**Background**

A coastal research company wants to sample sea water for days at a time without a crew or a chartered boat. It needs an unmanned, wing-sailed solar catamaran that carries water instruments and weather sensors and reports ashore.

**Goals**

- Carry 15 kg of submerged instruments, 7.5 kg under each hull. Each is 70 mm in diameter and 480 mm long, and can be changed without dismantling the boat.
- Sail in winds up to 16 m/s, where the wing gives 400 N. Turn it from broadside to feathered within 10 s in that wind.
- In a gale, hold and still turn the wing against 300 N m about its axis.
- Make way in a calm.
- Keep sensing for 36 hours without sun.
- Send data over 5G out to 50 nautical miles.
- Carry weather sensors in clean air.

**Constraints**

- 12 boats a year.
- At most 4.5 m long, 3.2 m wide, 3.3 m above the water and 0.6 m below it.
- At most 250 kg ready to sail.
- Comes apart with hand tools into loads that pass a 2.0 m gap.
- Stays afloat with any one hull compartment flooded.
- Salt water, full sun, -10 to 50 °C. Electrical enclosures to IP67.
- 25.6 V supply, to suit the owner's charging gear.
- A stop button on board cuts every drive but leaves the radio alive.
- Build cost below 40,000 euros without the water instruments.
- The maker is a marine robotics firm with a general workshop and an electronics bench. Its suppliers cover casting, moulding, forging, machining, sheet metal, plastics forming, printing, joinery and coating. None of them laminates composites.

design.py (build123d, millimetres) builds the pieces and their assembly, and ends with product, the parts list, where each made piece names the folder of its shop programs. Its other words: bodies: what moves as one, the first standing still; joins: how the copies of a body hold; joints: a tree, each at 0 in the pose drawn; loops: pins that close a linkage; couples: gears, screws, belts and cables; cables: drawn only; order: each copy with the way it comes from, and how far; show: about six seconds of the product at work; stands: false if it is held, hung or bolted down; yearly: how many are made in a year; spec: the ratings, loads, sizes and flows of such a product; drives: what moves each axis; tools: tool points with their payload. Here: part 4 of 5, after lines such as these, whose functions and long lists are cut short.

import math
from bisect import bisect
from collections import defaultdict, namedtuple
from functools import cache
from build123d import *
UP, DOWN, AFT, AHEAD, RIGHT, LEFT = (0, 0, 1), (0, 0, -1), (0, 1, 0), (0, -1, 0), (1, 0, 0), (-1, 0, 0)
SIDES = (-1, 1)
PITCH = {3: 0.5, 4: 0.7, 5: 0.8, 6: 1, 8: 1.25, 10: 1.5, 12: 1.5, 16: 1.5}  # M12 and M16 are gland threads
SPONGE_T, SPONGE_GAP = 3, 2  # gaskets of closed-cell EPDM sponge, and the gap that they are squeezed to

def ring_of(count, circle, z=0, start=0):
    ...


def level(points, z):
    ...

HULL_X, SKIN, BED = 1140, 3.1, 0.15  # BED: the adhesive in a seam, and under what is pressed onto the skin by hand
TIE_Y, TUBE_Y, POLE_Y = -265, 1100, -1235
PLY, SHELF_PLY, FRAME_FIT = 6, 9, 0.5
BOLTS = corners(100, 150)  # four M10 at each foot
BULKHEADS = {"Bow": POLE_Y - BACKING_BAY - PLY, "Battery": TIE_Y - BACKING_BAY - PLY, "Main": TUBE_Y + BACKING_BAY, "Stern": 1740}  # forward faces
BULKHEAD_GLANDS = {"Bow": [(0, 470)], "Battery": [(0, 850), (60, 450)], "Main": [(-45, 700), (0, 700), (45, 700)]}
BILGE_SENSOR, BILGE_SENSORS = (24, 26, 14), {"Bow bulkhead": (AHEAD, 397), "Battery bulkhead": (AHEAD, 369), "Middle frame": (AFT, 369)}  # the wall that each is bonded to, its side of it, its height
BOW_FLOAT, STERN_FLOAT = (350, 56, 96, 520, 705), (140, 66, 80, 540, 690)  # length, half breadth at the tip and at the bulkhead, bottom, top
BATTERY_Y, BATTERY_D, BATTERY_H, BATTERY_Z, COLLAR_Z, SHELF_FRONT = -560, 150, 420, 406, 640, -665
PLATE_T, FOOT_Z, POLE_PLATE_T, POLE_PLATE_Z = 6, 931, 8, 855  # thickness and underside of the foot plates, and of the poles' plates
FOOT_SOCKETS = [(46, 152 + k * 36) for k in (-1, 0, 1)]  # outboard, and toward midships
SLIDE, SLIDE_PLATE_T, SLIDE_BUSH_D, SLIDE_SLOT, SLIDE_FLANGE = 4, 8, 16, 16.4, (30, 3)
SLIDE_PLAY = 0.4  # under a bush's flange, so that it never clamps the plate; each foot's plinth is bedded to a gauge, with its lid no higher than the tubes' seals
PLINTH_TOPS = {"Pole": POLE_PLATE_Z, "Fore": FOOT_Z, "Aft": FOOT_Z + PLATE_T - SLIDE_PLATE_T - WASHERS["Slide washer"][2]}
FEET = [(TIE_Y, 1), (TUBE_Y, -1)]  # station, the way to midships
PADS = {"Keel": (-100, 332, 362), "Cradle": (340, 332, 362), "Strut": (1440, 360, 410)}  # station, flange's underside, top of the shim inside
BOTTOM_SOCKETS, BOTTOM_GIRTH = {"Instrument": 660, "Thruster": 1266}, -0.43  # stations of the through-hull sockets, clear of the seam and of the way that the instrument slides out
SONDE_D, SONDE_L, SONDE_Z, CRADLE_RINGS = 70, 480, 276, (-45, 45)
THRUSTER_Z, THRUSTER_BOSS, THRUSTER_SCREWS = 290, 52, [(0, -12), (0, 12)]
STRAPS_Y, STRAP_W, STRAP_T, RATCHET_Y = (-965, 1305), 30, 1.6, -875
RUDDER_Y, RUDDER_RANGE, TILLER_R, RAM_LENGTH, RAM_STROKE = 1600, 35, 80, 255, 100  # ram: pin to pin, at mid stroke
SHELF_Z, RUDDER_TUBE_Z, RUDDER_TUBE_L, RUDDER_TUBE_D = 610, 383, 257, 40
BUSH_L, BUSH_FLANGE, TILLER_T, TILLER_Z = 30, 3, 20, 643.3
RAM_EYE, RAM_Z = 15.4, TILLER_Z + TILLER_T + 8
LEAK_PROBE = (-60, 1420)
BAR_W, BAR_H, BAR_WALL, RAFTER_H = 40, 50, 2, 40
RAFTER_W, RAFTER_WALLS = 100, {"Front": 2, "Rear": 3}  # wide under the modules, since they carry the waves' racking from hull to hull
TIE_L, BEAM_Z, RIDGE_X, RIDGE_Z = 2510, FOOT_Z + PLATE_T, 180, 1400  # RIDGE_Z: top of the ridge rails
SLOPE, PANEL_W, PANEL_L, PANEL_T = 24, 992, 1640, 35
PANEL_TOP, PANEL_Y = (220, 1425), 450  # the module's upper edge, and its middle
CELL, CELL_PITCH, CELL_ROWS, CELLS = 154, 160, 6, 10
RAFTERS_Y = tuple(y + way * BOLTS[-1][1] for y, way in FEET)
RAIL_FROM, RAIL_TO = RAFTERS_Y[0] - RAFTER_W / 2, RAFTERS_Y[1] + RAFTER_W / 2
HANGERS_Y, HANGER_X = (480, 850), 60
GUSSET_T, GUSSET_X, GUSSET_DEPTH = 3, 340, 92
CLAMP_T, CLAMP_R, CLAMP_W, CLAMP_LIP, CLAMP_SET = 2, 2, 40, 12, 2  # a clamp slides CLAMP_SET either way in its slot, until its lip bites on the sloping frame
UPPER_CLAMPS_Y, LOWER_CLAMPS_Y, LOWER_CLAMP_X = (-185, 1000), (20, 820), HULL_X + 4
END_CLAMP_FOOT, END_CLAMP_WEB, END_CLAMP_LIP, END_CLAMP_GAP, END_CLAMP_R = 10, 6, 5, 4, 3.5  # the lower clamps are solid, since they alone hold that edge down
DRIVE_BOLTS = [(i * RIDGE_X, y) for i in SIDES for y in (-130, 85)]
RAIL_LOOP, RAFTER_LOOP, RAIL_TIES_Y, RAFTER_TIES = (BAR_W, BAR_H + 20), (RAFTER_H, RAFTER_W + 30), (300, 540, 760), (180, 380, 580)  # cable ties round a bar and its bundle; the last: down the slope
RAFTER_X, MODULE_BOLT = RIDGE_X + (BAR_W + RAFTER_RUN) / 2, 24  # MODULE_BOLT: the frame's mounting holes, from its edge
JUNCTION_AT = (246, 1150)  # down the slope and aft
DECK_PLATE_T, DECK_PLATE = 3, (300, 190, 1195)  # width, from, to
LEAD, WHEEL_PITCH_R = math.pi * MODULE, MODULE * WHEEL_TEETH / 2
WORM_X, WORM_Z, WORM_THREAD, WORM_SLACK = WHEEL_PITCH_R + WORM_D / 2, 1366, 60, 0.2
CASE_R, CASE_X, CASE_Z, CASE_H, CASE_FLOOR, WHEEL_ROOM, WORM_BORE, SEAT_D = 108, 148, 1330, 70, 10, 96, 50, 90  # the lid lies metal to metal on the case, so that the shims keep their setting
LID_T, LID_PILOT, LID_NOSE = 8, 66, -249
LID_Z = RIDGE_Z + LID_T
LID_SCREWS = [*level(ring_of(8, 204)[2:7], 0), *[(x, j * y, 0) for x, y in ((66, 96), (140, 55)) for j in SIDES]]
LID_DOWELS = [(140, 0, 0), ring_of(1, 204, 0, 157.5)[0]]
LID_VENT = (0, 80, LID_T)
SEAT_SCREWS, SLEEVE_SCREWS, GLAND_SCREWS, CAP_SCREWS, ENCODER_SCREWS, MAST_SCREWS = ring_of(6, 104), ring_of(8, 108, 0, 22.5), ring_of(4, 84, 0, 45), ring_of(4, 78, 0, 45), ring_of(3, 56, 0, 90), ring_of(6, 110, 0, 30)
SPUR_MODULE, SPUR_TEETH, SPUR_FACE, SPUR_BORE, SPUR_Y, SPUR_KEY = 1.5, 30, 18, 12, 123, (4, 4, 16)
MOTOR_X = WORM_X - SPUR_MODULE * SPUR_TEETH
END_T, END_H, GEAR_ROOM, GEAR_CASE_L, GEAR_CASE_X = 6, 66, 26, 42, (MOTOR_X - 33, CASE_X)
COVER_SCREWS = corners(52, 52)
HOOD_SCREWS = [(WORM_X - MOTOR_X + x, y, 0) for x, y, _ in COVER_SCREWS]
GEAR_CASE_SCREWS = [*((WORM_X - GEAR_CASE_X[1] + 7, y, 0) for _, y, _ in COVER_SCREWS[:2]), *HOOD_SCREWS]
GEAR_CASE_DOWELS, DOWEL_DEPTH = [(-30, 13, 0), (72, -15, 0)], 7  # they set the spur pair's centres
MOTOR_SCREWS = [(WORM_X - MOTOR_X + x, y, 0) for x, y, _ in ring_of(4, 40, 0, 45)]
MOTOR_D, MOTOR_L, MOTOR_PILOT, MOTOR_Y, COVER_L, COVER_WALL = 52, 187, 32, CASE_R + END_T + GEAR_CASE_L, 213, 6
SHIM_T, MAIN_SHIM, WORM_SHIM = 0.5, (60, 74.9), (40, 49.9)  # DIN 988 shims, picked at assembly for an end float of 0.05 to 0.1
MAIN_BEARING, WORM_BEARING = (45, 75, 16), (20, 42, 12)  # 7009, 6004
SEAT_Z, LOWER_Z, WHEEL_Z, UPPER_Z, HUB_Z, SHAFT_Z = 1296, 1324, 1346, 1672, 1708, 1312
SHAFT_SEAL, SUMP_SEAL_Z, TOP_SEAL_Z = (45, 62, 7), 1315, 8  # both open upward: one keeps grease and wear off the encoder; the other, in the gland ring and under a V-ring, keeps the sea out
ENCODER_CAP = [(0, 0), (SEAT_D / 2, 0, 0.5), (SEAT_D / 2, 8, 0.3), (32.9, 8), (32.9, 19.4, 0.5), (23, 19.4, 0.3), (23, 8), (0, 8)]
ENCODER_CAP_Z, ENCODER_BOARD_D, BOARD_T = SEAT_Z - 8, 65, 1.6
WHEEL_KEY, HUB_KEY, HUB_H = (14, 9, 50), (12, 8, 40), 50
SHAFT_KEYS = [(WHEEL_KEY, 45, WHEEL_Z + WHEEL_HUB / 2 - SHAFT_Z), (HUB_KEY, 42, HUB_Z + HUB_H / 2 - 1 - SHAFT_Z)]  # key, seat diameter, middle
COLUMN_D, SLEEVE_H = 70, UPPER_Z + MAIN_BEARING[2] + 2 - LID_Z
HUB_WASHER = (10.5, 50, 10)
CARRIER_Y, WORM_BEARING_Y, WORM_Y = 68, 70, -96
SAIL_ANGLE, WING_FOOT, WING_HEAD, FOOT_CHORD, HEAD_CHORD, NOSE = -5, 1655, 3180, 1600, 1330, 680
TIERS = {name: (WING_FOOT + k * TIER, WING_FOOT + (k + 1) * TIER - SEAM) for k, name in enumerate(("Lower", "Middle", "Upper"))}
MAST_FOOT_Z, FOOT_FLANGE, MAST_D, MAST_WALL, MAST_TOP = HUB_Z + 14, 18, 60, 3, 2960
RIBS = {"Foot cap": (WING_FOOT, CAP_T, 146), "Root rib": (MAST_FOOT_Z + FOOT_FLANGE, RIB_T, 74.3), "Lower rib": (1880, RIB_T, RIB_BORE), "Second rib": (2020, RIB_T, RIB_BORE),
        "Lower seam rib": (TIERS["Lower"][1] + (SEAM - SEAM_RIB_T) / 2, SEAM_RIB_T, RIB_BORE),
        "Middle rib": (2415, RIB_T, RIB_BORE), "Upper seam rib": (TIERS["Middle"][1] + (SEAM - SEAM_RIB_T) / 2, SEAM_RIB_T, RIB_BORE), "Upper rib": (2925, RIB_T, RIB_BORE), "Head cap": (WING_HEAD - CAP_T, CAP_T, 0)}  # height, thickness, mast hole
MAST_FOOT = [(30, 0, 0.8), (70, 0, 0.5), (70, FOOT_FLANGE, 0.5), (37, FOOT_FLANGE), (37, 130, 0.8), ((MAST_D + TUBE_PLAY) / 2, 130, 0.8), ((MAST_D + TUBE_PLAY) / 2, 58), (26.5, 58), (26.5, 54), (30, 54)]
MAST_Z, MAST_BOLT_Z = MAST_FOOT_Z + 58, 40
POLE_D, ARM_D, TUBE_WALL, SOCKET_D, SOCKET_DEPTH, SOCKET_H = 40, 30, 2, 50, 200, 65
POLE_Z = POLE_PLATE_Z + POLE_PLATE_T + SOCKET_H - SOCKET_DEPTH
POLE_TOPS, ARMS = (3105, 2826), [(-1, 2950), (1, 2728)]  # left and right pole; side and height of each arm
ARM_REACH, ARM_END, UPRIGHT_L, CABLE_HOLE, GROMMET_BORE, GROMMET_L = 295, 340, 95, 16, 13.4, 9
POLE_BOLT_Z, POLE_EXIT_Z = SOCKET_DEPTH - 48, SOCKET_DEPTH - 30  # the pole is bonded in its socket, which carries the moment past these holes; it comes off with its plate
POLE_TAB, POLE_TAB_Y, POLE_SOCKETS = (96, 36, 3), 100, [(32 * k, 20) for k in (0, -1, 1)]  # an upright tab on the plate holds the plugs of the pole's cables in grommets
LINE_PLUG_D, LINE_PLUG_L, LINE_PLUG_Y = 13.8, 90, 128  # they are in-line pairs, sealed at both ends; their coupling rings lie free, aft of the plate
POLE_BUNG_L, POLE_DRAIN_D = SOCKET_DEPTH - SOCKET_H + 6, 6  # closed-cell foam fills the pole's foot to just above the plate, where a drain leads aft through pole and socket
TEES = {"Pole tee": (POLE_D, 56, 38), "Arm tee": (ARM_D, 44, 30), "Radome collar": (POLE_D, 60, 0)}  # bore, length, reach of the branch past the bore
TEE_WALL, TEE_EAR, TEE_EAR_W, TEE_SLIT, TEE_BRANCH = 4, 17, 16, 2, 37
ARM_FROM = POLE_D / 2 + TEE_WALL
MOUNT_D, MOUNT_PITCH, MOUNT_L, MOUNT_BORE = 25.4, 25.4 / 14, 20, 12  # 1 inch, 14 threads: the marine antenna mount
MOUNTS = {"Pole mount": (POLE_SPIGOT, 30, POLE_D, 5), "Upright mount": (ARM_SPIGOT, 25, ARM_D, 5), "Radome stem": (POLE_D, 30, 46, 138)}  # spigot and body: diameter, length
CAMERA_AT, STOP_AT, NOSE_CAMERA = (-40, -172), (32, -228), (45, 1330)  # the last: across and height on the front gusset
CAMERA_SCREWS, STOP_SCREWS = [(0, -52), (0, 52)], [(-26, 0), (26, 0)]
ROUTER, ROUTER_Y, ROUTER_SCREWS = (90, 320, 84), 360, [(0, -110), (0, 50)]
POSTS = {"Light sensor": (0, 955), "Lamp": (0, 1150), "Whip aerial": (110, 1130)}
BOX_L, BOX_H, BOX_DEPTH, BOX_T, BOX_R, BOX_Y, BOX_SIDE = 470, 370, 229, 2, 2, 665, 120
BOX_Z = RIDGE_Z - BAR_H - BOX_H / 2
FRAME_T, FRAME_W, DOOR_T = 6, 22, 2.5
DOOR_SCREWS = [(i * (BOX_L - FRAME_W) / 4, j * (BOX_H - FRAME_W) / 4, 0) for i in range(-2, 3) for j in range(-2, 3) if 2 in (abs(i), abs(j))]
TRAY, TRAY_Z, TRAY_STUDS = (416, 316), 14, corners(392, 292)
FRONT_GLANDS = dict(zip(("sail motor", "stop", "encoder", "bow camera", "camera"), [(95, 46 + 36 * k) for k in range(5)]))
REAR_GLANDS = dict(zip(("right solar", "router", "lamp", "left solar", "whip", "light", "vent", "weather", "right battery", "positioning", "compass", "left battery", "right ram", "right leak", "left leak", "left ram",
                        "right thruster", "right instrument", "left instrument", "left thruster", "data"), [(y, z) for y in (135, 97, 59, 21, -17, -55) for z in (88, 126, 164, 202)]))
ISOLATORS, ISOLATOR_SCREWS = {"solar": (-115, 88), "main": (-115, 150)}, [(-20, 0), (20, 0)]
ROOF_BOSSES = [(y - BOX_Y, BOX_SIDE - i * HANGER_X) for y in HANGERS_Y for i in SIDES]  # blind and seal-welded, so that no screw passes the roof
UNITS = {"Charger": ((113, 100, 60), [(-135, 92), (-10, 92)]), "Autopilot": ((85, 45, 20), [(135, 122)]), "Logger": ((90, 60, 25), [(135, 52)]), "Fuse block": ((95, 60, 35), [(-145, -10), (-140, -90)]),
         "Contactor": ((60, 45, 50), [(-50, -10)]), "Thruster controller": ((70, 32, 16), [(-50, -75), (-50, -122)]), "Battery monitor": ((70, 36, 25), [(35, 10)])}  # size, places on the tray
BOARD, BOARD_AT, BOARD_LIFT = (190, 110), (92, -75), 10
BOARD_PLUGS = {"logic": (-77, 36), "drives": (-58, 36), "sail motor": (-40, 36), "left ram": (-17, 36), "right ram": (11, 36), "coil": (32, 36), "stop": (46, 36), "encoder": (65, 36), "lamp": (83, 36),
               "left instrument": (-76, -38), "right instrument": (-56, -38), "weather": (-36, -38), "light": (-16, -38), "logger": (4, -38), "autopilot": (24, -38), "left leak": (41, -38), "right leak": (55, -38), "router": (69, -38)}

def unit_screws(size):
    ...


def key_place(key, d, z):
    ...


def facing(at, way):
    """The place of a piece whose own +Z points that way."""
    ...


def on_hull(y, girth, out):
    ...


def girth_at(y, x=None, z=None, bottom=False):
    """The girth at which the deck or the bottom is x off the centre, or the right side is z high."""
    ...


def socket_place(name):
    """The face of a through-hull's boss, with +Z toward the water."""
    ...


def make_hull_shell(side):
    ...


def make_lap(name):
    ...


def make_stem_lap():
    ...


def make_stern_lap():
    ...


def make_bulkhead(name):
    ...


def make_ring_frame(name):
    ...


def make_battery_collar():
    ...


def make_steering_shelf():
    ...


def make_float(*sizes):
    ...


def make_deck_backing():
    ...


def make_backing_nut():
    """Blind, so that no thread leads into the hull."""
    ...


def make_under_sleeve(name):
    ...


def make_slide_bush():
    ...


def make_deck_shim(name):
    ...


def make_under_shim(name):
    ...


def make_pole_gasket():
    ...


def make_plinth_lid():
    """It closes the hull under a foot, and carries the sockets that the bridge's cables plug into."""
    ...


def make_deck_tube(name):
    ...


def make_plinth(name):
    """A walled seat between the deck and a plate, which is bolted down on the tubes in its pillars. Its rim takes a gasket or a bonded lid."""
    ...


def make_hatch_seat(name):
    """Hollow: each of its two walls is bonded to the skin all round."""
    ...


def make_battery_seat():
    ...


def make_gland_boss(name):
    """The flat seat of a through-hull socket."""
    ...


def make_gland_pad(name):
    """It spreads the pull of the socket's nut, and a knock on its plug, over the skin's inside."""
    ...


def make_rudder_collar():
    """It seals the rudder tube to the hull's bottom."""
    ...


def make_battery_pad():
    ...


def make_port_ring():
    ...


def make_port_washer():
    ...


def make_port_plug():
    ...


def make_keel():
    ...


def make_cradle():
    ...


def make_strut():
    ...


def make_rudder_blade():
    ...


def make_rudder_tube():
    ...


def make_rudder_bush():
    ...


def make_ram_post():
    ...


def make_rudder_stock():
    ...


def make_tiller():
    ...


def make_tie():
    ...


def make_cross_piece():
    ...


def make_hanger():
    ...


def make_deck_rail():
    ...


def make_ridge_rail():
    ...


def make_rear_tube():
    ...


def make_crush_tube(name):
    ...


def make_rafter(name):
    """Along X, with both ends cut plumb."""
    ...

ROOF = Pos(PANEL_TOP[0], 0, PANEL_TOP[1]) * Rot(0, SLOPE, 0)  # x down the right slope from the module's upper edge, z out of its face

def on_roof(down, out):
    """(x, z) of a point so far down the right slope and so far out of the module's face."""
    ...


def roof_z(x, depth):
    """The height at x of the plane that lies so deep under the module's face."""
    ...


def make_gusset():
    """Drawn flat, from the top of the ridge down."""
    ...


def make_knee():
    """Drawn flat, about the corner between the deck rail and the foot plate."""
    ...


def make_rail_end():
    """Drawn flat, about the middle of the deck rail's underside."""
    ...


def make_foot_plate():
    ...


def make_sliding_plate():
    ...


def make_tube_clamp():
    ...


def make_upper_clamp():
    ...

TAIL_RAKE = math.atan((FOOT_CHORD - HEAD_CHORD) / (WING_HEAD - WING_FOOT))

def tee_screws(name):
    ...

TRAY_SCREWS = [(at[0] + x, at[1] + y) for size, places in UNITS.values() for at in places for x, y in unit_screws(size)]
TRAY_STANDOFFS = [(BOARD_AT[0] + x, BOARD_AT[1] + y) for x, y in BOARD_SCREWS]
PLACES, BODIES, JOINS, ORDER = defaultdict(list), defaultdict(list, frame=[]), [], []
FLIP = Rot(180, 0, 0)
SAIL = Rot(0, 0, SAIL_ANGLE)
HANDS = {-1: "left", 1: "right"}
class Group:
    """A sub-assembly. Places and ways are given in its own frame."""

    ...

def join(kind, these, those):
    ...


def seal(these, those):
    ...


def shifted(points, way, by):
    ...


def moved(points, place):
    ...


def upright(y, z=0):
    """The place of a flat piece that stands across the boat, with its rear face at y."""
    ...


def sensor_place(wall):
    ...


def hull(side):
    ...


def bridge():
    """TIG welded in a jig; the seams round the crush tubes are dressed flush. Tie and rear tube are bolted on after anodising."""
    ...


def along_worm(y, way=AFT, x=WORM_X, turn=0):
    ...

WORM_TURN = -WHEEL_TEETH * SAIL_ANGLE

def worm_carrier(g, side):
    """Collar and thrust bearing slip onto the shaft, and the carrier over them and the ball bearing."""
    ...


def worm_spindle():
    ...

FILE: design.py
def gear_head():
    g, turn = Group("gear head"), 180 / SPUR_TEETH - WORM_TURN
    case = g.fit("Gear case", along_worm(CASE_R + END_T))
    g.put(g.place("Sail motor", along_worm(MOTOR_Y, x=MOTOR_X)) + g.place("Motor shaft", along_worm(MOTOR_Y, x=MOTOR_X, turn=turn), "motor"), AFT, 35)
    g.screws(5, 16, moved(MOTOR_SCREWS, along_worm(MOTOR_Y - 8)), AHEAD)
    spot = along_worm(SPUR_Y, x=MOTOR_X, turn=turn)
    g.fit("Key 4x4x16", spot * key_place(SPUR_KEY, SPUR_BORE, SPUR_FACE / 2).location, Plane(spot).x_dir, 4, "motor")
    g.fit("Spur gear", spot, AHEAD, 30, "motor")
    g.screws(5, 10, [(MOTOR_X, SPUR_Y, WORM_Z)], AHEAD, "motor", "Wide washer")
    return g, case


def encoder():
    g, seat = Group("encoder", Pos(0, 0, ENCODER_CAP_Z)), ENCODER_CAP[4][1]
    cap = g.fit("Encoder cap", Pos())
    g.fit("Encoder board", Pos(0, 0, seat), UP, 10)
    g.screws(3, 8, level(ENCODER_SCREWS, seat + BOARD_T), UP)
    g.glands({"Gland M12": [(0, 0, 0)]}, DOWN, "Small gland seal")
    return g, cap

def sail_drive():
    g, on_axis = Group("sail drive"), lambda z: SAIL * Pos(0, 0, z)
    key = lambda k: on_axis(SHAFT_Z) * key_place(*SHAFT_KEYS[k]).location
    case = g.fit("Drive case", Pos(0, 0, CASE_Z))
    seat = g.fit("Bearing seat", Pos(0, 0, SEAT_Z), DOWN, 15)
    seal(seat, case)
    g.screws(5, 16, level(SEAT_SCREWS, CASE_Z - 8), DOWN)
    lower = g.bearing("Main bearing", Pos(0, 0, LOWER_Z), UP, 80, "sail")
    join("press", lower[1:], seat)
    g.fit("Wheel spacer", on_axis(LOWER_Z + MAIN_BEARING[2]), UP, 65, "sail")
    spindle = Group("spindle", body="sail")
    shaft = spindle.fit("Output shaft", on_axis(SHAFT_Z))
    spindle.fit("Key 14x9x50", key(0), Plane(SAIL).x_dir, 10)
    spindle.fit("Worm wheel", on_axis(WHEEL_Z), DOWN, 90)
    holder = spindle.fit("Magnet plug", on_axis(SHAFT_Z), DOWN, 15)
    join("glue", holder, shaft + spindle.fit("Magnet", on_axis(SHAFT_Z), DOWN, 5))  # magnetised across its diameter
    g.mount(spindle, UP, 100)
    pinned, worm = worm_spindle()
    g.mount(pinned, AFT, 22 * LEAD, lead=LEAD, at=[WORM_X, 0, WORM_Z])
    worm_carrier(g, 1)
    # The front bearing can't pass the wheel: it is pressed on now, with the shaft's bare rear end on the anvil
    join("press", g.bearing("Worm bearing", along_worm(-WORM_BEARING_Y, AHEAD), AHEAD, 45, "worm")[:1], worm)
    worm_carrier(g, -1)
    g.fit("Worm shim", along_worm(SHIM_T - CASE_R, AHEAD), AHEAD, 5)
    seal(g.fit("Worm cover", along_worm(-CASE_R, AHEAD), AHEAD, 10), case)
    g.screws(5, 16, moved(COVER_SCREWS, along_worm(-CASE_R - END_T)), AHEAD)
    g.glands({"Blanking plug": [(WORM_X, -CASE_R - END_T, WORM_Z)]}, AHEAD)
    g.fit("Worm shim", along_worm(CASE_R - SHIM_T), AFT, 40)
    join("press", g.drive("Pin 5x20", moved(GEAR_CASE_DOWELS, along_worm(CASE_R - DOWEL_DEPTH)), AFT, 10), case)
    plate = g.fit("Bearing plate", along_worm(CASE_R), AFT, 40)
    spot = along_worm(SPUR_Y, turn=WORM_TURN)
    g.fit("Key 4x4x16", spot * key_place(SPUR_KEY, SPUR_BORE, SPUR_FACE / 2).location, Plane(spot).x_dir, 6, "worm")
    g.fit("Spur gear", spot, AFT, 20, "worm")
    g.screws(5, 10, [(WORM_X, SPUR_Y + SPUR_FACE, WORM_Z)], AFT, "worm", "Wide washer")
    head, gear_case = gear_head()
    g.mount(head, AFT, 40)
    seal(plate, case + gear_case)
    g.screws(5, 60, moved(GEAR_CASE_SCREWS[:2], along_worm(MOTOR_Y)), AFT, washer="Washer")
    join("glue", g.fit("Motor gasket", along_worm(MOTOR_Y, x=MOTOR_X), AFT, MOTOR_L + 5), gear_case)
    hood = Group("motor hood", along_worm(MOTOR_Y + SPONGE_GAP, x=MOTOR_X))
    hood.fit("Motor cover", Pos())
    hood.glands({"Long gland": [(0, 0, COVER_L)]}, UP, wall=COVER_WALL, room=COVER_L)
    g.mount(hood, AFT, MOTOR_L + 5)
    g.drive("Cover spacer", moved(HOOD_SCREWS, along_worm(MOTOR_Y)), AFT, 12)
    g.screws(5, 65, moved(HOOD_SCREWS, along_worm(MOTOR_Y + SPONGE_GAP + COVER_WALL)), AFT, washer="Washer")
    join("press", g.drive("Pin 6x16", level(LID_DOWELS, CASE_Z + CASE_H - 9), UP, 12), case)
    rise = HUB_Z + HUB_H - RIDGE_Z + 5
    lid = g.fit("Drive plate", Pos(0, 0, RIDGE_Z), UP, rise)
    seal(lid, case)
    g.screws(5, 20, level(LID_SCREWS, LID_Z), UP)
    g.glands({"Breather": level([LID_VENT], LID_Z)}, UP)
    column = g.fit("Sleeve", Pos(0, 0, LID_Z), UP, rise)
    g.screws(8, 20, level(SLEEVE_SCREWS, LID_Z + 10), UP, washer="Sealing washer")
    g.fit("Main shim", Pos(0, 0, UPPER_Z - SHIM_T), UP, 90)
    join("press", lower[:1] + g.bearing("Main bearing", Pos(0, 0, UPPER_Z), UP, 90, "sail")[:1], shaft)
    join("press", g.fit("Shaft seal", Pos(0, 0, SUMP_SEAL_Z + SHAFT_SEAL[2]) * FLIP, DOWN, 30), seat)  # over a fitting cone
    top = LID_Z + SLEEVE_H
    g.fit("Main shim", Pos(0, 0, UPPER_Z + MAIN_BEARING[2]), UP, 75)
    gland = Group("gland", Pos(0, 0, top))
    ring = gland.fit("Gland ring", Pos())
    join("press", gland.fit("Shaft seal", Pos(0, 0, TOP_SEAL_Z) * FLIP, DOWN, 12), ring)
    g.mount(gland, UP, 75)
    seal(column, lid + ring)
    g.screws(4, 20, level(GLAND_SCREWS, top + 10), UP)
    join("press", g.fit("V-ring", on_axis(top + 10), UP, 60, "sail"), shaft)
    g.fit("Key 12x8x40", key(1), Plane(SAIL).x_dir, 10, "sail")
    g.fit("Mast hub", on_axis(HUB_Z), UP, 55, "sail")
    g.fit("Hub washer", on_axis(HUB_Z + HUB_H), UP, 5, "sail")
    g.screws(10, 35, [(0, 0, HUB_Z + HUB_H + HUB_WASHER[2])], UP, "sail")
    sensor, cap = encoder()
    g.mount(sensor, DOWN, 30)
    seal(cap, seat)
    g.screws(4, 16, level(CAP_SCREWS, ENCODER_CAP_Z), DOWN)
    g.put(g.place("Camera", Pos(*CAMERA_AT, LID_Z)) + g.place("Camera window", Pos(*CAMERA_AT, LID_Z) * upright(-34, 92)), UP, 20)
    g.put(g.place("Stop housing", Pos(*STOP_AT, LID_Z)) + g.place("Stop head", Pos(*STOP_AT, LID_Z + 34)), UP, 20)
    g.screws(5, 12, moved(CAMERA_SCREWS, Pos(*CAMERA_AT, LID_Z + 5)) + moved(STOP_SCREWS, Pos(*STOP_AT, LID_Z + 5)), UP)
    return g


def aerial_deck():
    g, top = Group("aerial deck"), RIDGE_Z + DECK_PLATE_T
    g.fit("Deck plate", Pos(0, 0, RIDGE_Z))
    g.fit("Router", Pos(0, ROUTER_Y, top), UP, 10)
    g.screws(5, 10, moved(ROUTER_SCREWS, Pos(0, ROUTER_Y, RIDGE_Z)), DOWN)
    for name, at in POSTS.items():
        g.drive(name, [(*at, top)], UP, 15)
    g.drive("Nut M16", [(*at, RIDGE_Z) for at in POSTS.values()], DOWN, 12)
    return g


BOX = Plane((BOX_SIDE, BOX_Y, BOX_Z), x_dir=AHEAD, z_dir=LEFT).location
TRAY_TOP = TRAY_Z + BOX_T


def tray():
    g = Group("tray", BOX)
    plate = g.fit("Tray", Pos(0, 0, TRAY_Z))
    join("press", g.fit("Standoff", [Pos(*at, TRAY_Z) for at in TRAY_STANDOFFS], DOWN, 12), plate)
    for name, (_, spots) in UNITS.items():
        g.fit(name, [Pos(*at, TRAY_TOP) for at in spots], UP, 10)
    g.screws(4, 8, level(TRAY_SCREWS, TRAY_Z), DOWN)
    g.fit("Drive board", Pos(*BOARD_AT, TRAY_Z + BOARD_LIFT), UP, 10)
    g.screws(3, 8, level(TRAY_STANDOFFS, TRAY_Z + BOARD_LIFT + BOARD_T), UP)
    return g


def control_box():
    g, end = Group("control box", BOX), BOX_L / 2
    shell = g.fit("Box shell", Pos())
    join("press", g.fit("Stud", [Pos(*at) for at in TRAY_STUDS], DOWN, 27), shell)
    join("weld", g.fit("Roof boss", [facing((-along, BOX_H / 2, z), AFT) for along, z in ROOF_BOSSES], AHEAD, 10), shell)
    join("weld", g.fit("Door frame", Pos(0, 0, BOX_DEPTH), UP, 10), shell)
    g.fit("Tray spacer", [Pos(*at) for at in level(TRAY_STUDS, BOX_T)], UP, 30)
    g.mount(tray(), UP, BOX_DEPTH)
    g.drive("Nut M5", level(TRAY_STUDS, TRAY_TOP), UP, 12)
    g.glands({"Gland M16": [(end, *at) for at in FRONT_GLANDS.values()]}, RIGHT, wall=BOX_T, room=30)
    g.glands({"Gland M16": [(-end, *at) for name, at in REAR_GLANDS.items() if name != "vent"], "Breather": [(-end, *REAR_GLANDS["vent"])]}, LEFT, wall=BOX_T, room=30)
    for at in ISOLATORS.values():
        spot = Plane((BOX_T - end, *at), x_dir=AFT, z_dir=LEFT).location
        g.fit("Isolator", spot, RIGHT, 60)
        g.screws(4, 8, moved(level(ISOLATOR_SCREWS, BOX_T), spot), LEFT)
    return g


def wing():
    g = Group("wing", SAIL, "sail")
    foot = g.fit("Mast foot", Pos(0, 0, MAST_FOOT_Z))
    mast = g.fit("Mast", Pos(0, 0, MAST_Z), UP, 80)
    join("glue", mast, foot)
    ribs = {"Root rib": g.fit("Root rib", Pos(0, 0, RIBS["Root rib"][0]), UP, WING_HEAD - MAST_FOOT_Z)}
    g.bolts(8, 90, [(0, -MAST_FOOT[3][0], MAST_Z + MAST_BOLT_Z)], AHEAD, 2 * MAST_FOOT[3][0])
    join("glue", ribs["Root rib"], foot)
    for name, (z, _, _) in list(RIBS.items())[2:-1]:
        ribs[name] = g.fit(name, Pos(0, 0, z), UP, MAST_TOP - z + 5)
    strips = g.fit("Nose strip", Pos(0, -NOSE, WING_FOOT), AHEAD, 25) + g.fit("Tail strip", Pos(0, FOOT_CHORD - NOSE, WING_FOOT) * Rot(math.degrees(TAIL_RAKE), 0, 0), AFT, 10)
    for name, way in (("Foot cap", DOWN), ("Head cap", UP)):
        ribs[name] = g.fit(name, Pos(0, 0, RIBS[name][0]), way, 10)
    join("glue", strips[:1], sum(ribs.values(), []))
    for tier, (bottom, top) in TIERS.items():
        skins = [g.fit(f"{tier} {HANDS[side]} skin", Pos(0, 0, bottom), (side, 0, 0), 100) for side in SIDES]
        join("glue", *skins)
        join("glue", sum(skins, []), strips + [ribs[name][0] for name, (z, thickness, _) in RIBS.items() if z < top and z + thickness > bottom])
    return g


def tee(g, name, spot, way, travel, *tubes):
    copy = g.fit(name, spot, way, travel)
    join("clamp", copy, sum(tubes, []))
    g.screws(5, 16, moved(tee_screws(name), spot), Plane(spot).y_dir)
    bore, length, reach = TEES[name]
    join("press", g.drive("Grommet", moved([(bore / 2 + TEE_WALL - GROMMET_L, 0, length / 2)], spot), Plane(spot).x_dir, reach + GROMMET_L), copy)
    return copy


def pole(side):
    g, top = Group(f"{HANDS[side]} pole", Pos(side * HULL_X, POLE_Y, 0)), POLE_TOPS[side > 0]
    stem = g.fit(f"{HANDS[side].title()} pole", Pos(0, 0, POLE_Z))
    join("glue", g.fit("Pole bung", Pos(0, 0, POLE_Z), DOWN, POLE_BUNG_L + 5), stem)  # in polyurethane sealant, flush with the pole's end; the drain is kept clear
    if side > 0:
        _, spigot, _, length = MOUNTS["Radome stem"]
        collar = g.fit("Radome collar", Pos(0, 0, top - spigot) * Rot(0, 0, -90), UP, 35)
        join("clamp", collar, stem + g.fit("Radome stem", Pos(0, 0, top + spigot), UP, 35))
        g.screws(5, 16, moved(tee_screws("Radome collar"), Pos(0, 0, top - spigot) * Rot(0, 0, -90)), RIGHT)
        g.fit("Radome", Pos(0, 0, top + spigot + length), UP, 25)
        return g, stem
    for (way, z), head in reversed(list(zip(ARMS, ("Positioning aerial", "Compass")))):
        out = lambda reach: Plane((way * reach, 0, z), x_dir=UP, z_dir=(way, 0, 0)).location
        branch = tee(g, "Pole tee", Pos(0, 0, z - TEES["Pole tee"][1] / 2) * Rot(0, 0, 90 - way * 90), UP, top - z + 35, stem)
        arm = g.fit("Arm", out(ARM_FROM), (way, 0, 0), 40)
        join("glue", arm, branch)
        branch = tee(g, "Arm tee", out(ARM_REACH - TEES["Arm tee"][1] / 2), (way, 0, 0), 75, arm)
        join("glue", g.fit("Tube plug", out(ARM_END), (way, 0, 0), 15), arm)
        z += ARM_D / 2 + TEE_WALL
        post = g.fit("Upright", Pos(way * ARM_REACH, 0, z), UP, 30)
        join("glue", post, branch + g.fit("Upright mount", Pos(way * ARM_REACH, 0, z + UPRIGHT_L), UP, 30))
        g.fit(head, Pos(way * ARM_REACH, 0, z + UPRIGHT_L + MOUNTS["Upright mount"][3]), UP, 25)
    join("glue", g.fit("Pole mount", Pos(0, 0, top), UP, 35), stem)
    g.fit("Weather station", Pos(0, 0, top + MOUNTS["Pole mount"][3]), UP, 25)
    return g, stem


def pole_step(side):
    g, top = Group(f"{HANDS[side]} pole step", Pos(side * HULL_X, POLE_Y, 0)), POLE_PLATE_Z + POLE_PLATE_T
    plate, socket = g.fit("Pole plate", Pos(0, 0, POLE_PLATE_Z)), g.fit("Pole socket", Pos(0, 0, POLE_Z), UP, 145)
    tab = g.fit("Pole tab", upright(POLE_TAB_Y, top), UP, 10)
    join("weld", plate, socket + tab)
    for x, z in POLE_SOCKETS if side < 0 else POLE_SOCKETS[:1]:
        grommet = g.drive("Grommet", [(x, POLE_TAB_Y - (POLE_TAB[2] + GROMMET_L) / 2, top + z)], AFT, 12)
        join("press", grommet, tab + g.drive("Line plug" if side < 0 else "Aerial plug", [(x, LINE_PLUG_Y, top + z)], AFT, 25))
    rig, stem = pole(side)
    g.mount(rig, UP, SOCKET_DEPTH + 5)
    join("glue", stem, socket)
    join("press", g.drive("Grommet", [(0, SOCKET_D / 2 - GROMMET_L, POLE_Z + POLE_EXIT_Z)], AFT, 12), socket)
    g.bolts(6, 60, [(SOCKET_D / 2, 0, POLE_Z + POLE_BOLT_Z)], RIGHT, SOCKET_D)
    return g


def module(boat, side):
    half_turn = Rot(0, 0, 90 - side * 90)
    face = Pos(0, PANEL_Y, 0) * half_turn * ROOF * Pos(PANEL_W / 2, 0, 0)
    parts = (boat.place("Module frame", face) + boat.place("Module laminate", face * Pos(0, 0, -5.5))
             + boat.place("Cell string", [face * Pos((k - (CELL_ROWS - 1) / 2) * CELL_PITCH, 0, -1.5) for k in range(CELL_ROWS)])
             + boat.place("Junction box", face * Pos(JUNCTION_AT[0] - PANEL_W / 2, side * (JUNCTION_AT[1] - PANEL_Y), -5.5)))
    out, down = Plane(face).z_dir, Plane(face).x_dir
    boat.put(parts, out, 60)
    join("glue", parts[-1:], parts[1:2])
    for y, way in zip(RAFTERS_Y, (AFT, AHEAD)):
        flange = (face * Pos(MODULE_BOLT - PANEL_W / 2, side * (y - PANEL_Y), 2 - PANEL_T)).position
        boat.screws(6, 50, [flange - out * (2 + RAFTER_H)], -out)
        boat.fit("Nut M6", facing(flange, out), path=[[round(v, 3) for v in move] for move in (out * 10, down * 30 + Vector(way) * (RAFTER_W / 2 + 25), out * -150)])
    for name, x, stations, z, foot, length in (("Upper clamp", RIDGE_X, UPPER_CLAMPS_Y, RIDGE_Z, CLAMP_T, 60), ("Lower clamp", LOWER_CLAMP_X, LOWER_CLAMPS_Y, BEAM_Z + BAR_H, END_CLAMP_FOOT, 70)):
        boat.fit(name, [Pos(side * x, y, z) * half_turn for y in stations], out, 50)
        boat.bolts(6, length, [(side * x, y, z + foot) for y in stations], UP, BAR_H + foot)


def catamaran():
    g, top = Group("boat"), RIDGE_Z + DECK_PLATE_T
    g.mount(bridge())
    for side in SIDES:
        fore, aft = (moved(BOLTS, Pos(side * HULL_X, y, BEAM_Z)) for y, _ in FEET)
        bushes = shifted(g.washers("Slide washer", aft, UP, 80), UP, SLIDE_PLAY)
        g.drive("Slide bush", bushes, UP, 90)
        g.washers("Slide washer", shifted(aft, DOWN, SLIDE_PLATE_T), DOWN, 10)
        g.mount(hull(side), DOWN, 100)
        g.screws(10, 80, fore, UP, washer="Sealing washer")
        g.screws(10, 120, shifted(bushes, UP, SLIDE_FLANGE[1]), UP, washer="Sealing washer")
    g.drive("Bow camera", [(NOSE_CAMERA[0], RAIL_FROM - GUSSET_T, NOSE_CAMERA[1])], AHEAD, 15)
    g.drive("Nut M16", [(NOSE_CAMERA[0], RAIL_FROM, NOSE_CAMERA[1])], AFT, 12)
    g.mount(sail_drive(), UP, 150)
    g.bolts(8, 70, level(DRIVE_BOLTS, LID_Z), UP, LID_T + BAR_H, under_nut="Washer")
    g.mount(aerial_deck(), UP, 20)
    g.mount(control_box(), DOWN, 30)
    g.screws(8, 65, [(i * HANGER_X, y, top) for i in SIDES for y in HANGERS_Y], UP)
    door = BOX * Pos(0, 0, BOX_DEPTH + FRAME_T)
    join("glue", g.fit("Door gasket", door, LEFT, 10), ["Door frame-1"])
    g.drive("Door spacer", moved(DOOR_SCREWS, door), LEFT, 5)
    g.fit("Door", door * Pos(0, 0, SPONGE_GAP), LEFT, 10)
    g.screws(5, 12, moved(level(DOOR_SCREWS, SPONGE_GAP + DOOR_T), door), LEFT, washer="Sealing washer")
    for side in SIDES:
        module(g, side)
        g.mount(pole_step(side), UP, 145)
        g.screws(10, 90, moved(BOLTS, Pos(side * HULL_X, POLE_Y, POLE_PLATE_Z + POLE_PLATE_T)), UP, washer="Sealing washer")
    for k, side in enumerate(SIDES, 1):
        along_rail = [Pos(side * HULL_X, 0, 0) * upright(y, BEAM_Z + BAR_H) for y in RAIL_TIES_Y]
        up_rafter = [Pos(0, RAIL_TO, 0) * Rot(0, 0, 90 - side * 90) * ROOF * Pos(down, 0, -PANEL_T - RAFTER_H / 2) * Plane((0, 0, 0), x_dir=(0, 0, -side), z_dir=RIGHT).location for down in RAFTER_TIES]
        join("tie", g.fit("Cable tie", along_rail, in_place="tied"), [f"Deck rail-{k}"])
        join("tie", g.fit("Long cable tie", up_rafter, in_place="tied"), [f"Rear rafter-{k}"])
    g.mount(wing(), UP, 125)
    for at in moved(level(MAST_SCREWS, HUB_Z), SAIL):
        g.drive("Screw M10x40", [at], DOWN, 95, "sail")
    ORDER.extend(g.steps)


catamaran()


BEND = 3.2  # radius of a bend, in cable diameters
THIN, THICK = 6, 8  # THICK: two cores of 2.5 mm2, or three of 1.5; THIN: signal cores, or one core of 6 mm2


def cable(d, *corners_, first="frame"):
    """A cable along straight runs, with its corners rounded."""
    points = [Vector(p) for p in corners_]
    through = [(points[0], points[1] - points[0])]
    for before, here, after in zip(points, points[1:], points[2:]):
        into, out = (here - before).normalized(), (after - here).normalized()
        cut = min(BEND * d * math.tan(math.radians(into.get_angle(out)) / 2), (here - through[-1][0]).length, (after - here).length * 0.75)
        if cut > 0.5:
            through += [(here - into * cut, into)] * ((here - through[-1][0]).length > cut + 0.5) + [(here + out * cut, out)]
        elif into.get_angle(out) < 0.01:
            through.append((here, out))
    through.append((points[-1], points[-1] - points[-2]))
    return {"d": d, "finish": "black rubber", "through": [["frame" if k else first, [round(v, 2) for v in p], [round(v, 4) for v in way.normalized()]] for k, (p, way) in enumerate(through)]}


def leads(d, *corners_, first="frame"):
    """The cables of a run that is parted at each plug on its way."""
    plugs = [at.position for kind in ("Bulkhead", "Power", "Thruster", "Wet", "Line", "Aerial") for at in PLACES[f"{kind} plug"]]
    ends = [0, *(k for k, p in enumerate(corners_) if any((at - Vector(p)).length < 10 for at in plugs)), len(corners_) - 1]
    return [cable(d, *corners_[a:b + 1], first="frame" if a else first) for a, b in zip(ends, ends[1:])]


def terminal(name, k=0, copy=0):
    """In the box's frame: a plug of the drive board, or the k-th terminal of a bought unit, counted from its middle."""
    if name in BOARD_PLUGS:
        return (BOARD_AT[0] + BOARD_PLUGS[name][0], BOARD_AT[1] + BOARD_PLUGS[name][1], TRAY_Z + BOARD_LIFT + BOARD_T + 6)
    (_, width, height), spots = UNITS[name]
    return (spots[copy][0] + 10 * k, spots[copy][1] - width / 2 + 6, TRAY_TOP + height / 2)


def into_box(name, end):
    """From the tip of a gland to a terminal."""
    way, (y, z) = (1, FRONT_GLANDS[name]) if name in FRONT_GLANDS else (-1, REAR_GLANDS[name])
    inside = way * (BOX_L / 2 - 28)
    run = [(inside, y, z), (end[0], end[1], max(z, 104)), end] if end[0] > 40 - BOX_L / 2 + BOX_T else [(inside + 50, y, z), (inside + 50, end[1], end[2]), end]
    return moved([(way * (BOX_L / 2 + 25), y, z), *run], BOX)


def isolator_terminal(name, pole, way):
    """way: -1 toward its source, 1 toward its load."""
    y, z = ISOLATORS[name]
    return (BOX_T + 40 - BOX_L / 2, y + 12 * way, z + 10 * pole)


def box_wire(d, start, end, rise=104):
    return cable(d, *moved([start, (*start[:2], rise), (*end[:2], rise), end], BOX))


def up_the_roof(side, across, deep):
    """A place in the bundle that runs under the deck rail and up the rear rafter to the ridge."""
    y, crossing, low = RAIL_TO - RAFTER_W - 5 - 10 * across, 872 - 11 * across, 930 - 9 * deep
    lane = lambda x: (side * x, y, roof_z(x, 50 + 10 * deep))
    foot = lane(980 - 10 * across)
    return (crossing, low), [(side * 1070, crossing, low), (foot[0], crossing, foot[2]), foot, lane(281)]


def down_to_box(name, end, top):
    tip = into_box(name, end)
    return [(tip[0].X, top[1], top[2]), (tip[0].X, top[1], tip[0].Z), *tip[1:]]


def hull_cables(side):
    hand, hull_x, found = HANDS[side], side * HULL_X, []
    on = lambda *points: [(hull_x + x, y, z) for x, y, z in points]
    out, wall, motor_y = side * FOOT_SOCKETS[0][0], BULKHEADS["Main"], BOTTOM_SOCKETS["Thruster"]
    through = lambda name: moved([(0, 0, 72), (0, 0, 0), (0, 0, -70)], socket_place(name))
    (_, battery_z), (bilge_x, bilge_z) = BULKHEAD_GLANDS["Battery"]
    tail = PADS["Cradle"][0] + SONDE_L / 2
    fore = [("battery", THICK, terminal("Battery monitor", side * 2), on((0, BATTERY_Y + 64, battery_z), (0, TIE_Y, battery_z)), battery_z),
            ("instrument", THIN, terminal(f"{hand} instrument"), on((0, tail, SONDE_Z), (0, tail + 30, SONDE_Z), (-90, tail + 30, SONDE_Z), *through("Instrument")), 780)]
    for k, (name, d, end, start, z) in enumerate(fore):
        y, lane_x = TIE_Y + FOOT_SOCKETS[k][1], side * (8 * k - 15)
        (crossing, low), roof = up_the_roof(side, k, 0)
        arch = on((out, y, z), (out, y, FOOT_Z), (out, y, 1008 - 12 * k), (out, 24 - 11 * k, 1008 - 12 * k), (out, 24 - 11 * k, low), (out, 80, low), (lane_x, 150, low), (lane_x, crossing, low))
        found += leads(d, *start, *arch, *roof, *down_to_box(f"{hand} {name}", end, roof[-1]))
    (leak_x, z), _, (ram_x, _) = BULKHEAD_GLANDS["Main"]
    ram_y, shelf = RUDDER_Y - RAM_LENGTH + 37, SHELF_Z + SHELF_PLY
    aft = [("ram", THIN, terminal(f"{hand} ram"), on((TILLER_R, ram_y, RAM_Z + 56), (TILLER_R, ram_y, RAM_Z + 85), (ram_x, wall + 115, RAM_Z + 85), (ram_x, wall + 75, z)), ram_x),
           ("leak", THIN, terminal(f"{hand} leak"), on((*LEAK_PROBE, shelf + 14), (*LEAK_PROBE, z), (leak_x, wall + 90, z)), leak_x),
           ("thruster", THICK, terminal("Thruster controller", -2, side > 0),
            on((0, PADS["Strut"][0] - 58, THRUSTER_Z), (0, motor_y + 80, THRUSTER_Z), (-85, motor_y + 55, THRUSTER_Z + 10), *through("Thruster"), (0, wall + 85, 560), (0, wall + 85, z)), 0)]
    for k, (name, d, end, start, x) in enumerate(aft):
        y, top = TUBE_Y - FOOT_SOCKETS[2 - k][1], 994 + 10 * k
        (crossing, low), roof = up_the_roof(side, k, 2)
        arch = on((x, wall, z), (x, wall - 70, z), (out, y, z + 30 - 15 * k), (out, y, PLINTH_TOPS["Aft"]), (out, y, top), (out, crossing, top), (out, crossing, low))
        found += leads(d, *start, *arch, *roof, *down_to_box(f"{hand} {name}", end, roof[-1]), first=f"{hand} ram" if name == "ram" else "frame")
    # The bilge sensors of the other three compartments lie in parallel with the stern's probe, at its socket
    (_, bow, bow_crown), (_, first, crown), (_, second, _) = (moved([(0, BILGE_SENSOR[1] / 2, BILGE_SENSOR[2] / 2)], sensor_place(name))[0] for name in BILGE_SENSORS)
    socket_y, bow_z, past = TUBE_Y - FOOT_SOCKETS[1][1], BULKHEAD_GLANDS["Bow"][0][1], -BATTERY_D / 2 - 20
    found.append(cable(4, *on((0, bow, bow_crown), (0, bow, bow_crown + 15), (0, bow - 25, bow_z - 25), (0, bow - 25, bow_z), (0, BATTERY_Y - 170, bow_z), (past, BATTERY_Y - 60, bow_z), (past, BATTERY_Y + 60, bow_z), (-6, first, bow_z), (-6, first, crown))))
    found.append(cable(4, *on((6, first, crown), (6, first, crown + 30), (6, first - 50, bilge_z), (bilge_x, first - 50, bilge_z), (bilge_x, 300, bilge_z), (-6, second - 50, bilge_z), (-6, second, bilge_z), (-6, second, crown))))
    found.append(cable(4, *on((6, second, crown), (6, second, 480), (out, socket_y - 5, 640), (out, socket_y - 5, PLINTH_TOPS["Aft"] - 14))))
    return found


def pole_cable(side, k, start):
    """Down a pole, out of its socket, through its plug, along the deck and up the roof; the saddles that hold it on the deck are left out"""
    hull_x, (dx, dz) = side * HULL_X, ring_of(3, 7, 0, 90)[k][:2]
    lane = (1, 2, 0)[k] if side < 0 else 0
    on_deck = lambda y, x: on_hull(y, girth_at(y, side * (x + 7 * lane)), SKIN + 2 * STRAP_T + THIN / 2 + 1) + Vector(hull_x, 0, 0)
    (crossing, low), roof = up_the_roof(side, lane, 1)
    z, (plug_x, plug_z) = POLE_Z + POLE_EXIT_Z + dz, POLE_SOCKETS[k]
    plug = [(hull_x + plug_x, POLE_Y + LINE_PLUG_Y + j * (LINE_PLUG_L / 2 + 10), POLE_PLATE_Z + POLE_PLATE_T + plug_z) for j in (-1, 0, 1)]
    return [*start, (hull_x + dx, POLE_Y - dz, POLE_TOPS[1] - 250), (hull_x + dx, POLE_Y - dz, z), (hull_x + dx, POLE_Y + 40, z), *plug,
            *(on_deck(*at) for at in ((-965, 62), (-875, 64), (-760, 84), (-660, 110), (-560, 116), (-400, 112), (-250, 104), (-20, 100), (110, 62))),
            (hull_x + side * (10 * lane - 10), 220, low), (hull_x + side * (10 * lane - 10), crossing, low), *roof]


def pole_cables():
    found, x = [], -HULL_X
    heads = [("weather", terminal("weather"), [(x, POLE_Y, POLE_TOPS[0] + 28), (x, POLE_Y, POLE_TOPS[0] - 60)])]
    for (way, z), name in zip(ARMS, ("positioning", "compass")):
        heads.append((name, terminal("Autopilot", way - 1), [(x + way * ARM_REACH, POLE_Y, z + UPRIGHT_L + 47), (x + way * ARM_REACH, POLE_Y, z), (x + way * 4, POLE_Y, z)]))
    for k, (name, end, start) in enumerate(heads):
        run = pole_cable(-1, k, start)
        found += leads(THIN, *run, *down_to_box(name, end, run[-1]))
    run, z = pole_cable(1, 0, [(HULL_X, POLE_Y, POLE_TOPS[1] + 191), (HULL_X, POLE_Y, POLE_TOPS[1] - 60)]), RIDGE_Z + 16
    return found + leads(THIN, *run, (44, run[-1][1], run[-1][2]), (44, run[-1][1], z), (44, 800, z), (25, 620, z), (25, ROUTER_Y + ROUTER[1] / 2, z))

def ridge_cables():
    found, z = [], RIDGE_Z + 16
    for name, end, start in (("router", terminal("router"), [(-25, ROUTER_Y + ROUTER[1] / 2, z), (-25, 620, z), (-44, 800, z), (-44, 990, z)]),
                             ("data", terminal("Logger", 0), [(-35, ROUTER_Y + ROUTER[1] / 2, z), (-35, 620, z), (-54, 800, z), (-54, 990, z)]),
                             *((name, end, [(*POSTS[post], RIDGE_Z - 9)]) for name, end, post in (("light", terminal("light"), "Light sensor"), ("lamp", terminal("lamp"), "Lamp"), ("whip", terminal("Autopilot", 1), "Whip aerial")))):
        run = into_box(name, end)
        found.append(cable(THIN, *start, (*start[-1][:2], run[0].Z), *([(run[0].X, run[0].Y + 14, run[0].Z)] * (name != "light")), *run))
    for side in SIDES:
        run, (near, far) = into_box(f"{HANDS[side]} solar", isolator_terminal("solar", side, -1)), (on_roof(JUNCTION_AT[0] - d, -17) for d in (45, 110))
        found.append(cable(THICK, (side * near[0], JUNCTION_AT[1], near[1]), (side * far[0], JUNCTION_AT[1], far[1]), (side * 300, JUNCTION_AT[1], 1280), (side * 160, 975, 1290), (run[0].X, 965, run[0].Z), *run))
    through_deck = lambda x, start: [start, (x, -180, start[2]), (x, -180, 1300), (x, 150, 1300)]
    for name, d, end, start in (("sail motor", THICK, terminal("sail motor"), [(MOTOR_X, MOTOR_Y + MOTOR_L, WORM_Z), (MOTOR_X, MOTOR_Y + COVER_L + 56, WORM_Z), (130, MOTOR_Y + COVER_L + 56, WORM_Z), (130, 360, WORM_Z), (130, 280, 1320)]),
                                ("stop", THIN, terminal("stop"), [(STOP_AT[0] + 12, STOP_AT[1] + 12, LID_Z + 20), *through_deck(135, (80, -180, LID_Z + 20))]),
                                ("encoder", THIN, terminal("encoder"), [(0, 0, ENCODER_CAP_Z + 15), (0, 0, 1240), (0, 60, 1240), (0, 150, 1290)]),
                                ("bow camera", THIN, terminal("Logger", -2), [(NOSE_CAMERA[0], RAIL_FROM + 8, NOSE_CAMERA[1]), (NOSE_CAMERA[0], -190, NOSE_CAMERA[1]), (-80, -120, 1305), (-80, 150, 1305)]),
                                ("camera", THIN, terminal("Logger", -1), [(CAMERA_AT[0] - 43, CAMERA_AT[1], LID_Z + 90), (-110, CAMERA_AT[1] - 4, LID_Z + 80), *through_deck(-135, (-135, -180, LID_Z + 30))[1:]])):
        run = into_box(name, end)
        x, y, z = run[0]
        found.append(cable(d, *start, (x + 22, y - 110, z + 20), (x + 22, y - 95, z - 50), (x, y - 32, z - 50), (x, y - 32, z), *run))  # a drip loop
    return found


def box_wires():
    fuses, bus, switch, monitor = (lambda k: terminal("Fuse block", k)), (lambda k: terminal("Fuse block", k, 1)), (lambda k: terminal("Contactor", k)), (lambda k: terminal("Battery monitor", k))
    switched = [*((THIN, isolator_terminal("main", pole, way), ends(pole - 2)) for way, ends in zip(SIDES, (bus, fuses)) for pole in SIDES),
                *((THICK, isolator_terminal("solar", side, 1), terminal("Charger", -2, side > 0)) for side in SIDES)]
    elbow = lambda d, start, end: [(max(end[0], start[0] + 45), *start[1:])] * (abs(end[1] - start[1]) > BEND * d)  # a lead runs straight to a terminal that lies nearly in line
    return [*(cable(d, *moved([start, *elbow(d, start, end), (*end[:2], start[2]), end], BOX)) for d, start, end in switched),
            *(box_wire(THIN, monitor(k), bus(k + 3), 128 + 4 * k) for k in SIDES), box_wire(4, monitor(0), terminal("Autopilot", 2), 88),
            *(box_wire(THICK, terminal("Charger", 2, k), bus(k), 104 + 10 * k) for k in (0, 1)),
            *(box_wire(THIN, fuses(2 * k), terminal("Thruster controller", -1, k), 100 + 8 * k) for k in (0, 1)),
            box_wire(THIN, fuses(1), terminal("logic"), 120),
            *(box_wire(d, fuses(way), switch(pole), rise) for d, way, pole, rise in ((THIN, -4, -2, 132), (THIN, -2, -1.4, 124), (THICK, 3, -0.7, 92))),
            box_wire(THIN, switch(0), terminal("Thruster controller", 0, 0), 76), box_wire(THIN, switch(0.6), terminal("Thruster controller", 0, 1), 84), box_wire(THICK, switch(1.3), terminal("drives"), 84),
            box_wire(4, terminal("coil"), switch(2), 96), box_wire(4, terminal("logger"), terminal("Logger", 2), 68), box_wire(4, terminal("autopilot"), terminal("Autopilot", 3), 76),
            *(box_wire(4, terminal("Autopilot", k - 3 + 2 * k), terminal("Thruster controller", 2, k), 128 + 6 * k) for k in (0, 1))]


# ======== The words of the list of pieces
WHITE, BLACK, YELLOW, WING_GREY, BOX_GREY = "#f3f3f0 plastic", "black plastic", "#cfd23a", "#62636b", "#7b828b paint"
ANODISED, BLACKED = ("aluminium 6061-T6", "aluminium"), ("aluminium 6061-T6", "#15171e paint")
STAINLESS, PLYWOOD, RUBBER, BEARING_STEEL = ("stainless steel 316", "stainless steel"), ("plywood", "birch"), ("rubber NBR", "black rubber"), ("steel", "bearing steel 100Cr6")
SPONGE = ("foam", "black foam")  # closed-cell EPDM with an adhesive back
ADHESIVE, CREAM = "two-part methacrylate adhesive resin, gap-filling", "#e6dfc8 plastic"
SOLAR_MODULE, GEAR_MOTOR = "solar module 270 W 31 V, 60 cells, 1640 x 992 x 35", "DC motor 24 V 150 W 6000 rpm with planetary gearbox 50:1, 30 N m"
THRUSTER, RAM = "ducted brushless thruster 24 V 200 W, 50 N", "self-locking linear actuator 24 V 2.5 A, 300 N, 100 stroke, with potentiometer and end switches"
LASHING, HATCH, STOP_BUTTON = "ratchet lashing with two polyester straps", "screw-lid inspection hatch with O-ring, 160 clear", "latching stop button 24 V 3 A in a housing, IP67"


def made(folder, material, finish, **more):
    return {"folder": folder, "material": material, "finish": finish, **more}


def bought(name, grams, finish, material="ABS", **more):
    return {"bought": name, "grams": grams, "finish": finish, "material": material, **more}


def sealing_washer(d, grams):
    return bought(f"bonded seal M{d}, stainless steel with an NBR lip", grams, *STAINLESS[::-1])


def plug(name, grams):
    return bought(name, grams, BLACK, "PA6", threads=[thread(True, 16, 1.5, 0, -15)])


def standard(name):
    return {"bought": name, "material": "stainless steel 316", "finish": "stainless steel"}


def thread(male, d, pitch, start, end):
    return {"male": male, "d": d, "pitch": pitch, "from": [0, 0, start], "to": [0, 0, end]}


def socket_thread(d, at, along, depth):
    return {"male": False, "d": d, "pitch": PITCH[d], "from": list(at), "to": list(Vector(at) + Vector(along) * depth)}


def mount_thread(name):
    return thread(True, MOUNT_D, MOUNT_PITCH, MOUNTS[name][3] + 4, MOUNTS[name][3] + MOUNT_L)


def unit(name, words, grams, finish):
    return bought(words, grams, finish, threads=[socket_thread(4, (*p, 0), UP, 8) for p in unit_screws(UNITS[name][0])])


HEAD_THREAD, STUD_THREAD = thread(False, MOUNT_D, MOUNT_PITCH, 0, MOUNT_L + 3), thread(True, 16, 1.5, 0, -12)


def hull_joints(side):
    hand, x = HANDS[side], side * HULL_X
    post = [x + TILLER_R, RUDDER_Y - RAM_LENGTH, RAM_Z]
    return [{"name": f"{hand} rudder", "type": "hinge", "on": "frame", "moves": f"{hand} rudder", "at": [x, RUDDER_Y, TILLER_Z], "axis": UP, "range": [-RUDDER_RANGE, RUDDER_RANGE]},
            {"name": f"{hand} ram swing", "type": "hinge", "on": "frame", "moves": f"{hand} ram", "at": post, "axis": UP},
            {"name": f"{hand} ram", "type": "slide", "on": f"{hand} ram", "moves": f"{hand} rod", "at": post, "axis": AFT, "range": [-RAM_STROKE / 2, RAM_STROKE / 2]},
            {"name": f"{hand} propeller", "type": "hinge", "on": "frame", "moves": f"{hand} propeller", "at": [x, PADS["Strut"][0], THRUSTER_Z], "axis": AFT}]


def helm(sail, rudders, turns):
    return {"sail": sail, **{f"{hand} {name}": value for hand in HANDS.values() for name, value in (("rudder", rudders), ("propeller", 360 * turns))}}


if __name__ == "__main__":
    assembly = Compound(children=[
        *[at * make_hull_shell(-1) for at in PLACES["Left shell"]],  # Left shell
        *[at * make_hull_shell(1) for at in PLACES["Right shell"]],  # Right shell
        *[at * make_stem_lap() for at in PLACES["Stem lap"]],  # Stem lap
        *[at * make_lap("Keel") for at in PLACES["Keel lap"]],  # Keel lap
        *[at * make_stern_lap() for at in PLACES["Stern lap"]],  # Stern lap
        *[at * make_lap("Fore deck") for at in PLACES["Fore deck lap"]],  # Fore deck lap
        *[at * make_lap("Middle deck") for at in PLACES["Middle deck lap"]],  # Middle deck lap
        *[at * make_lap("Main deck") for at in PLACES["Main deck lap"]],  # Main deck lap
        *[at * make_lap("Aft deck") for at in PLACES["Aft deck lap"]],  # Aft deck lap
        *[at * make_bulkhead("Bow") for at in PLACES["Bow bulkhead"]],  # Bow bulkhead
        *[at * make_bulkhead("Battery") for at in PLACES["Battery bulkhead"]],  # Battery bulkhead
        *[at * make_bulkhead("Main") for at in PLACES["Main bulkhead"]],  # Main bulkhead
        *[at * make_bulkhead("Stern") for at in PLACES["Stern bulkhead"]],  # Stern bulkhead
        *[at * make_ring_frame("Bow") for at in PLACES["Bow frame"]],  # Bow frame
        *[at * make_ring_frame("Pole") for at in PLACES["Pole frame"]],  # Pole frame
        *[at * make_ring_frame("Fore") for at in PLACES["Fore frame"]],  # Fore frame
        *[at * make_ring_frame("Keel") for at in PLACES["Keel frame"]],  # Keel frame
        *[at * make_ring_frame("Middle") for at in PLACES["Middle frame"]],  # Middle frame
        *[at * make_ring_frame("Aft") for at in PLACES["Aft frame"]],  # Aft frame
        *[at * make_battery_seat() for at in PLACES["Battery seat"]],  # Battery seat
        *[at * make_gland_boss("Instrument") for at in PLACES["Instrument boss"]],  # Instrument boss
        *[at * make_gland_boss("Thruster") for at in PLACES["Thruster boss"]],  # Thruster boss
        *[at * make_gland_pad("Instrument") for at in PLACES["Instrument pad"]],  # Instrument pad
        *[at * make_gland_pad("Thruster") for at in PLACES["Thruster pad"]],  # Thruster pad
        *[at * make_rudder_collar() for at in PLACES["Rudder collar"]],  # Rudder collar
        *[at * make_battery_collar() for at in PLACES["Battery collar"]],  # Battery collar
        *[at * make_steering_shelf() for at in PLACES["Steering shelf"]],  # Steering shelf
        *[at * make_float(*BOW_FLOAT) for at in PLACES["Bow float"]],  # Bow float
        *[at * make_float(*STERN_FLOAT) for at in PLACES["Stern float"]],  # Stern float
        *[at * make_battery_pad() for at in PLACES["Battery pad"]],  # Battery pad
        *[at * make_deck_backing() for at in PLACES["Deck backing"]],  # Deck backing
        *[at * make_backing_nut() for at in PLACES["Backing nut"]],  # Backing nut
        *[at * make_under_sleeve("Keel") for at in PLACES["Keel sleeve"]],  # Keel sleeve
        *[at * make_under_sleeve("Strut") for at in PLACES["Strut sleeve"]],  # Strut sleeve
        *[at * make_deck_shim("Pole") for at in PLACES["Pole shim"]],  # Pole shim
        *[at * make_deck_shim("Fore") for at in PLACES["Fore shim"]],  # Fore shim
        *[at * make_deck_shim("Aft") for at in PLACES["Aft shim"]],  # Aft shim
        *[at * make_under_shim("Keel") for at in PLACES["Keel shim"]],  # Keel shim
        *[at * make_under_shim("Strut") for at in PLACES["Strut shim"]],  # Strut shim
        *[at * make_plinth("Pole") for at in PLACES["Pole plinth"]],  # Pole plinth
        *[at * make_plinth("Fore") for at in PLACES["Fore plinth"]],  # Fore plinth
        *[at * make_plinth("Aft") for at in PLACES["Aft plinth"]],  # Aft plinth
        *[at * make_pole_gasket() for at in PLACES["Pole gasket"]],  # Pole gasket
        *[at * make_plinth_lid() for at in PLACES["Plinth lid"]],  # Plinth lid
        *[at * make_deck_tube("Pole") for at in PLACES["Pole deck tube"]],  # Pole deck tube
        *[at * make_deck_tube("Fore") for at in PLACES["Fore deck tube"]],  # Fore deck tube
        *[at * make_deck_tube("Aft") for at in PLACES["Aft deck tube"]],  # Aft deck tube
        *[at * make_hatch_seat("Fore") for at in PLACES["Fore hatch seat"]],  # Fore hatch seat
        *[at * make_hatch_seat("Middle") for at in PLACES["Middle hatch seat"]],  # Middle hatch seat
        *[at * make_hatch_seat("Aft") for at in PLACES["Aft hatch seat"]],  # Aft hatch seat
        *[at * make_port_ring() for at in PLACES["Port ring"]],  # Port ring
        *[at * make_port_washer() for at in PLACES["Port washer"]],  # Port washer
        *[at * make_port_plug() for at in PLACES["Port plug"]],  # Port plug
        *[at * make_keel() for at in PLACES["Keel"]],  # Keel
        *[at * make_cradle() for at in PLACES["Cradle"]],  # Cradle
        *[at * make_strut() for at in PLACES["Strut"]],  # Strut
        *[at * make_rudder_blade() for at in PLACES["Rudder blade"]],  # Rudder blade
        *[at * make_rudder_tube() for at in PLACES["Rudder tube"]],  # Rudder tube
        *[at * make_rudder_bush() for at in PLACES["Rudder bush"]],  # Rudder bush
        *[at * make_rudder_stock() for at in PLACES["Rudder stock"]],  # Rudder stock
        *[at * make_tiller() for at in PLACES["Tiller"]],  # Tiller
        *[at * make_ram_post() for at in PLACES["Ram post"]],  # Ram post
        *[at * make_tie() for at in PLACES["Tie"]],  # Tie
        *[at * make_deck_rail() for at in PLACES["Deck rail"]],  # Deck rail
        *[at * make_ridge_rail() for at in PLACES["Ridge rail"]],  # Ridge rail
        *[at * make_cross_piece() for at in PLACES["Cross piece"]],  # Cross piece
        *[at * make_hanger() for at in PLACES["Hanger"]],  # Hanger
        *[at * make_rafter("Front") for at in PLACES["Front rafter"]],  # Front rafter
        *[at * make_rafter("Rear") for at in PLACES["Rear rafter"]],  # Rear rafter
        *[at * make_knee() for at in PLACES["Knee"]],  # Knee
        *[at * make_rail_end() for at in PLACES["Rail end"]],  # Rail end
        *[at * make_crush_tube("Rail tube M6") for at in PLACES["Rail tube M6"]],  # Rail tube M6
        *[at * make_crush_tube("Rail tube M8") for at in PLACES["Rail tube M8"]],  # Rail tube M8
        *[at * make_crush_tube("Rafter tube") for at in PLACES["Rafter tube"]],  # Rafter tube
        *[at * make_crush_tube("Tie tube") for at in PLACES["Tie tube"]],  # Tie tube
        *[at * make_gusset() for at in PLACES["Gusset"]],  # Gusset
        *[at * make_foot_plate() for at in PLACES["Foot plate"]],  # Foot plate
        *[at * make_sliding_plate() for at in PLACES["Sliding plate"]],  # Sliding plate
        *[at * make_slide_bush() for at in PLACES["Slide bush"]],  # Slide bush
        *[at * make_rear_tube() for at in PLACES["Rear tube"]],  # Rear tube
        *[at * make_tube_clamp() for at in PLACES["Tube clamp"]],  # Tube clamp
        *[at * make_upper_clamp() for at in PLACES["Upper clamp"]],  # Upper clamp
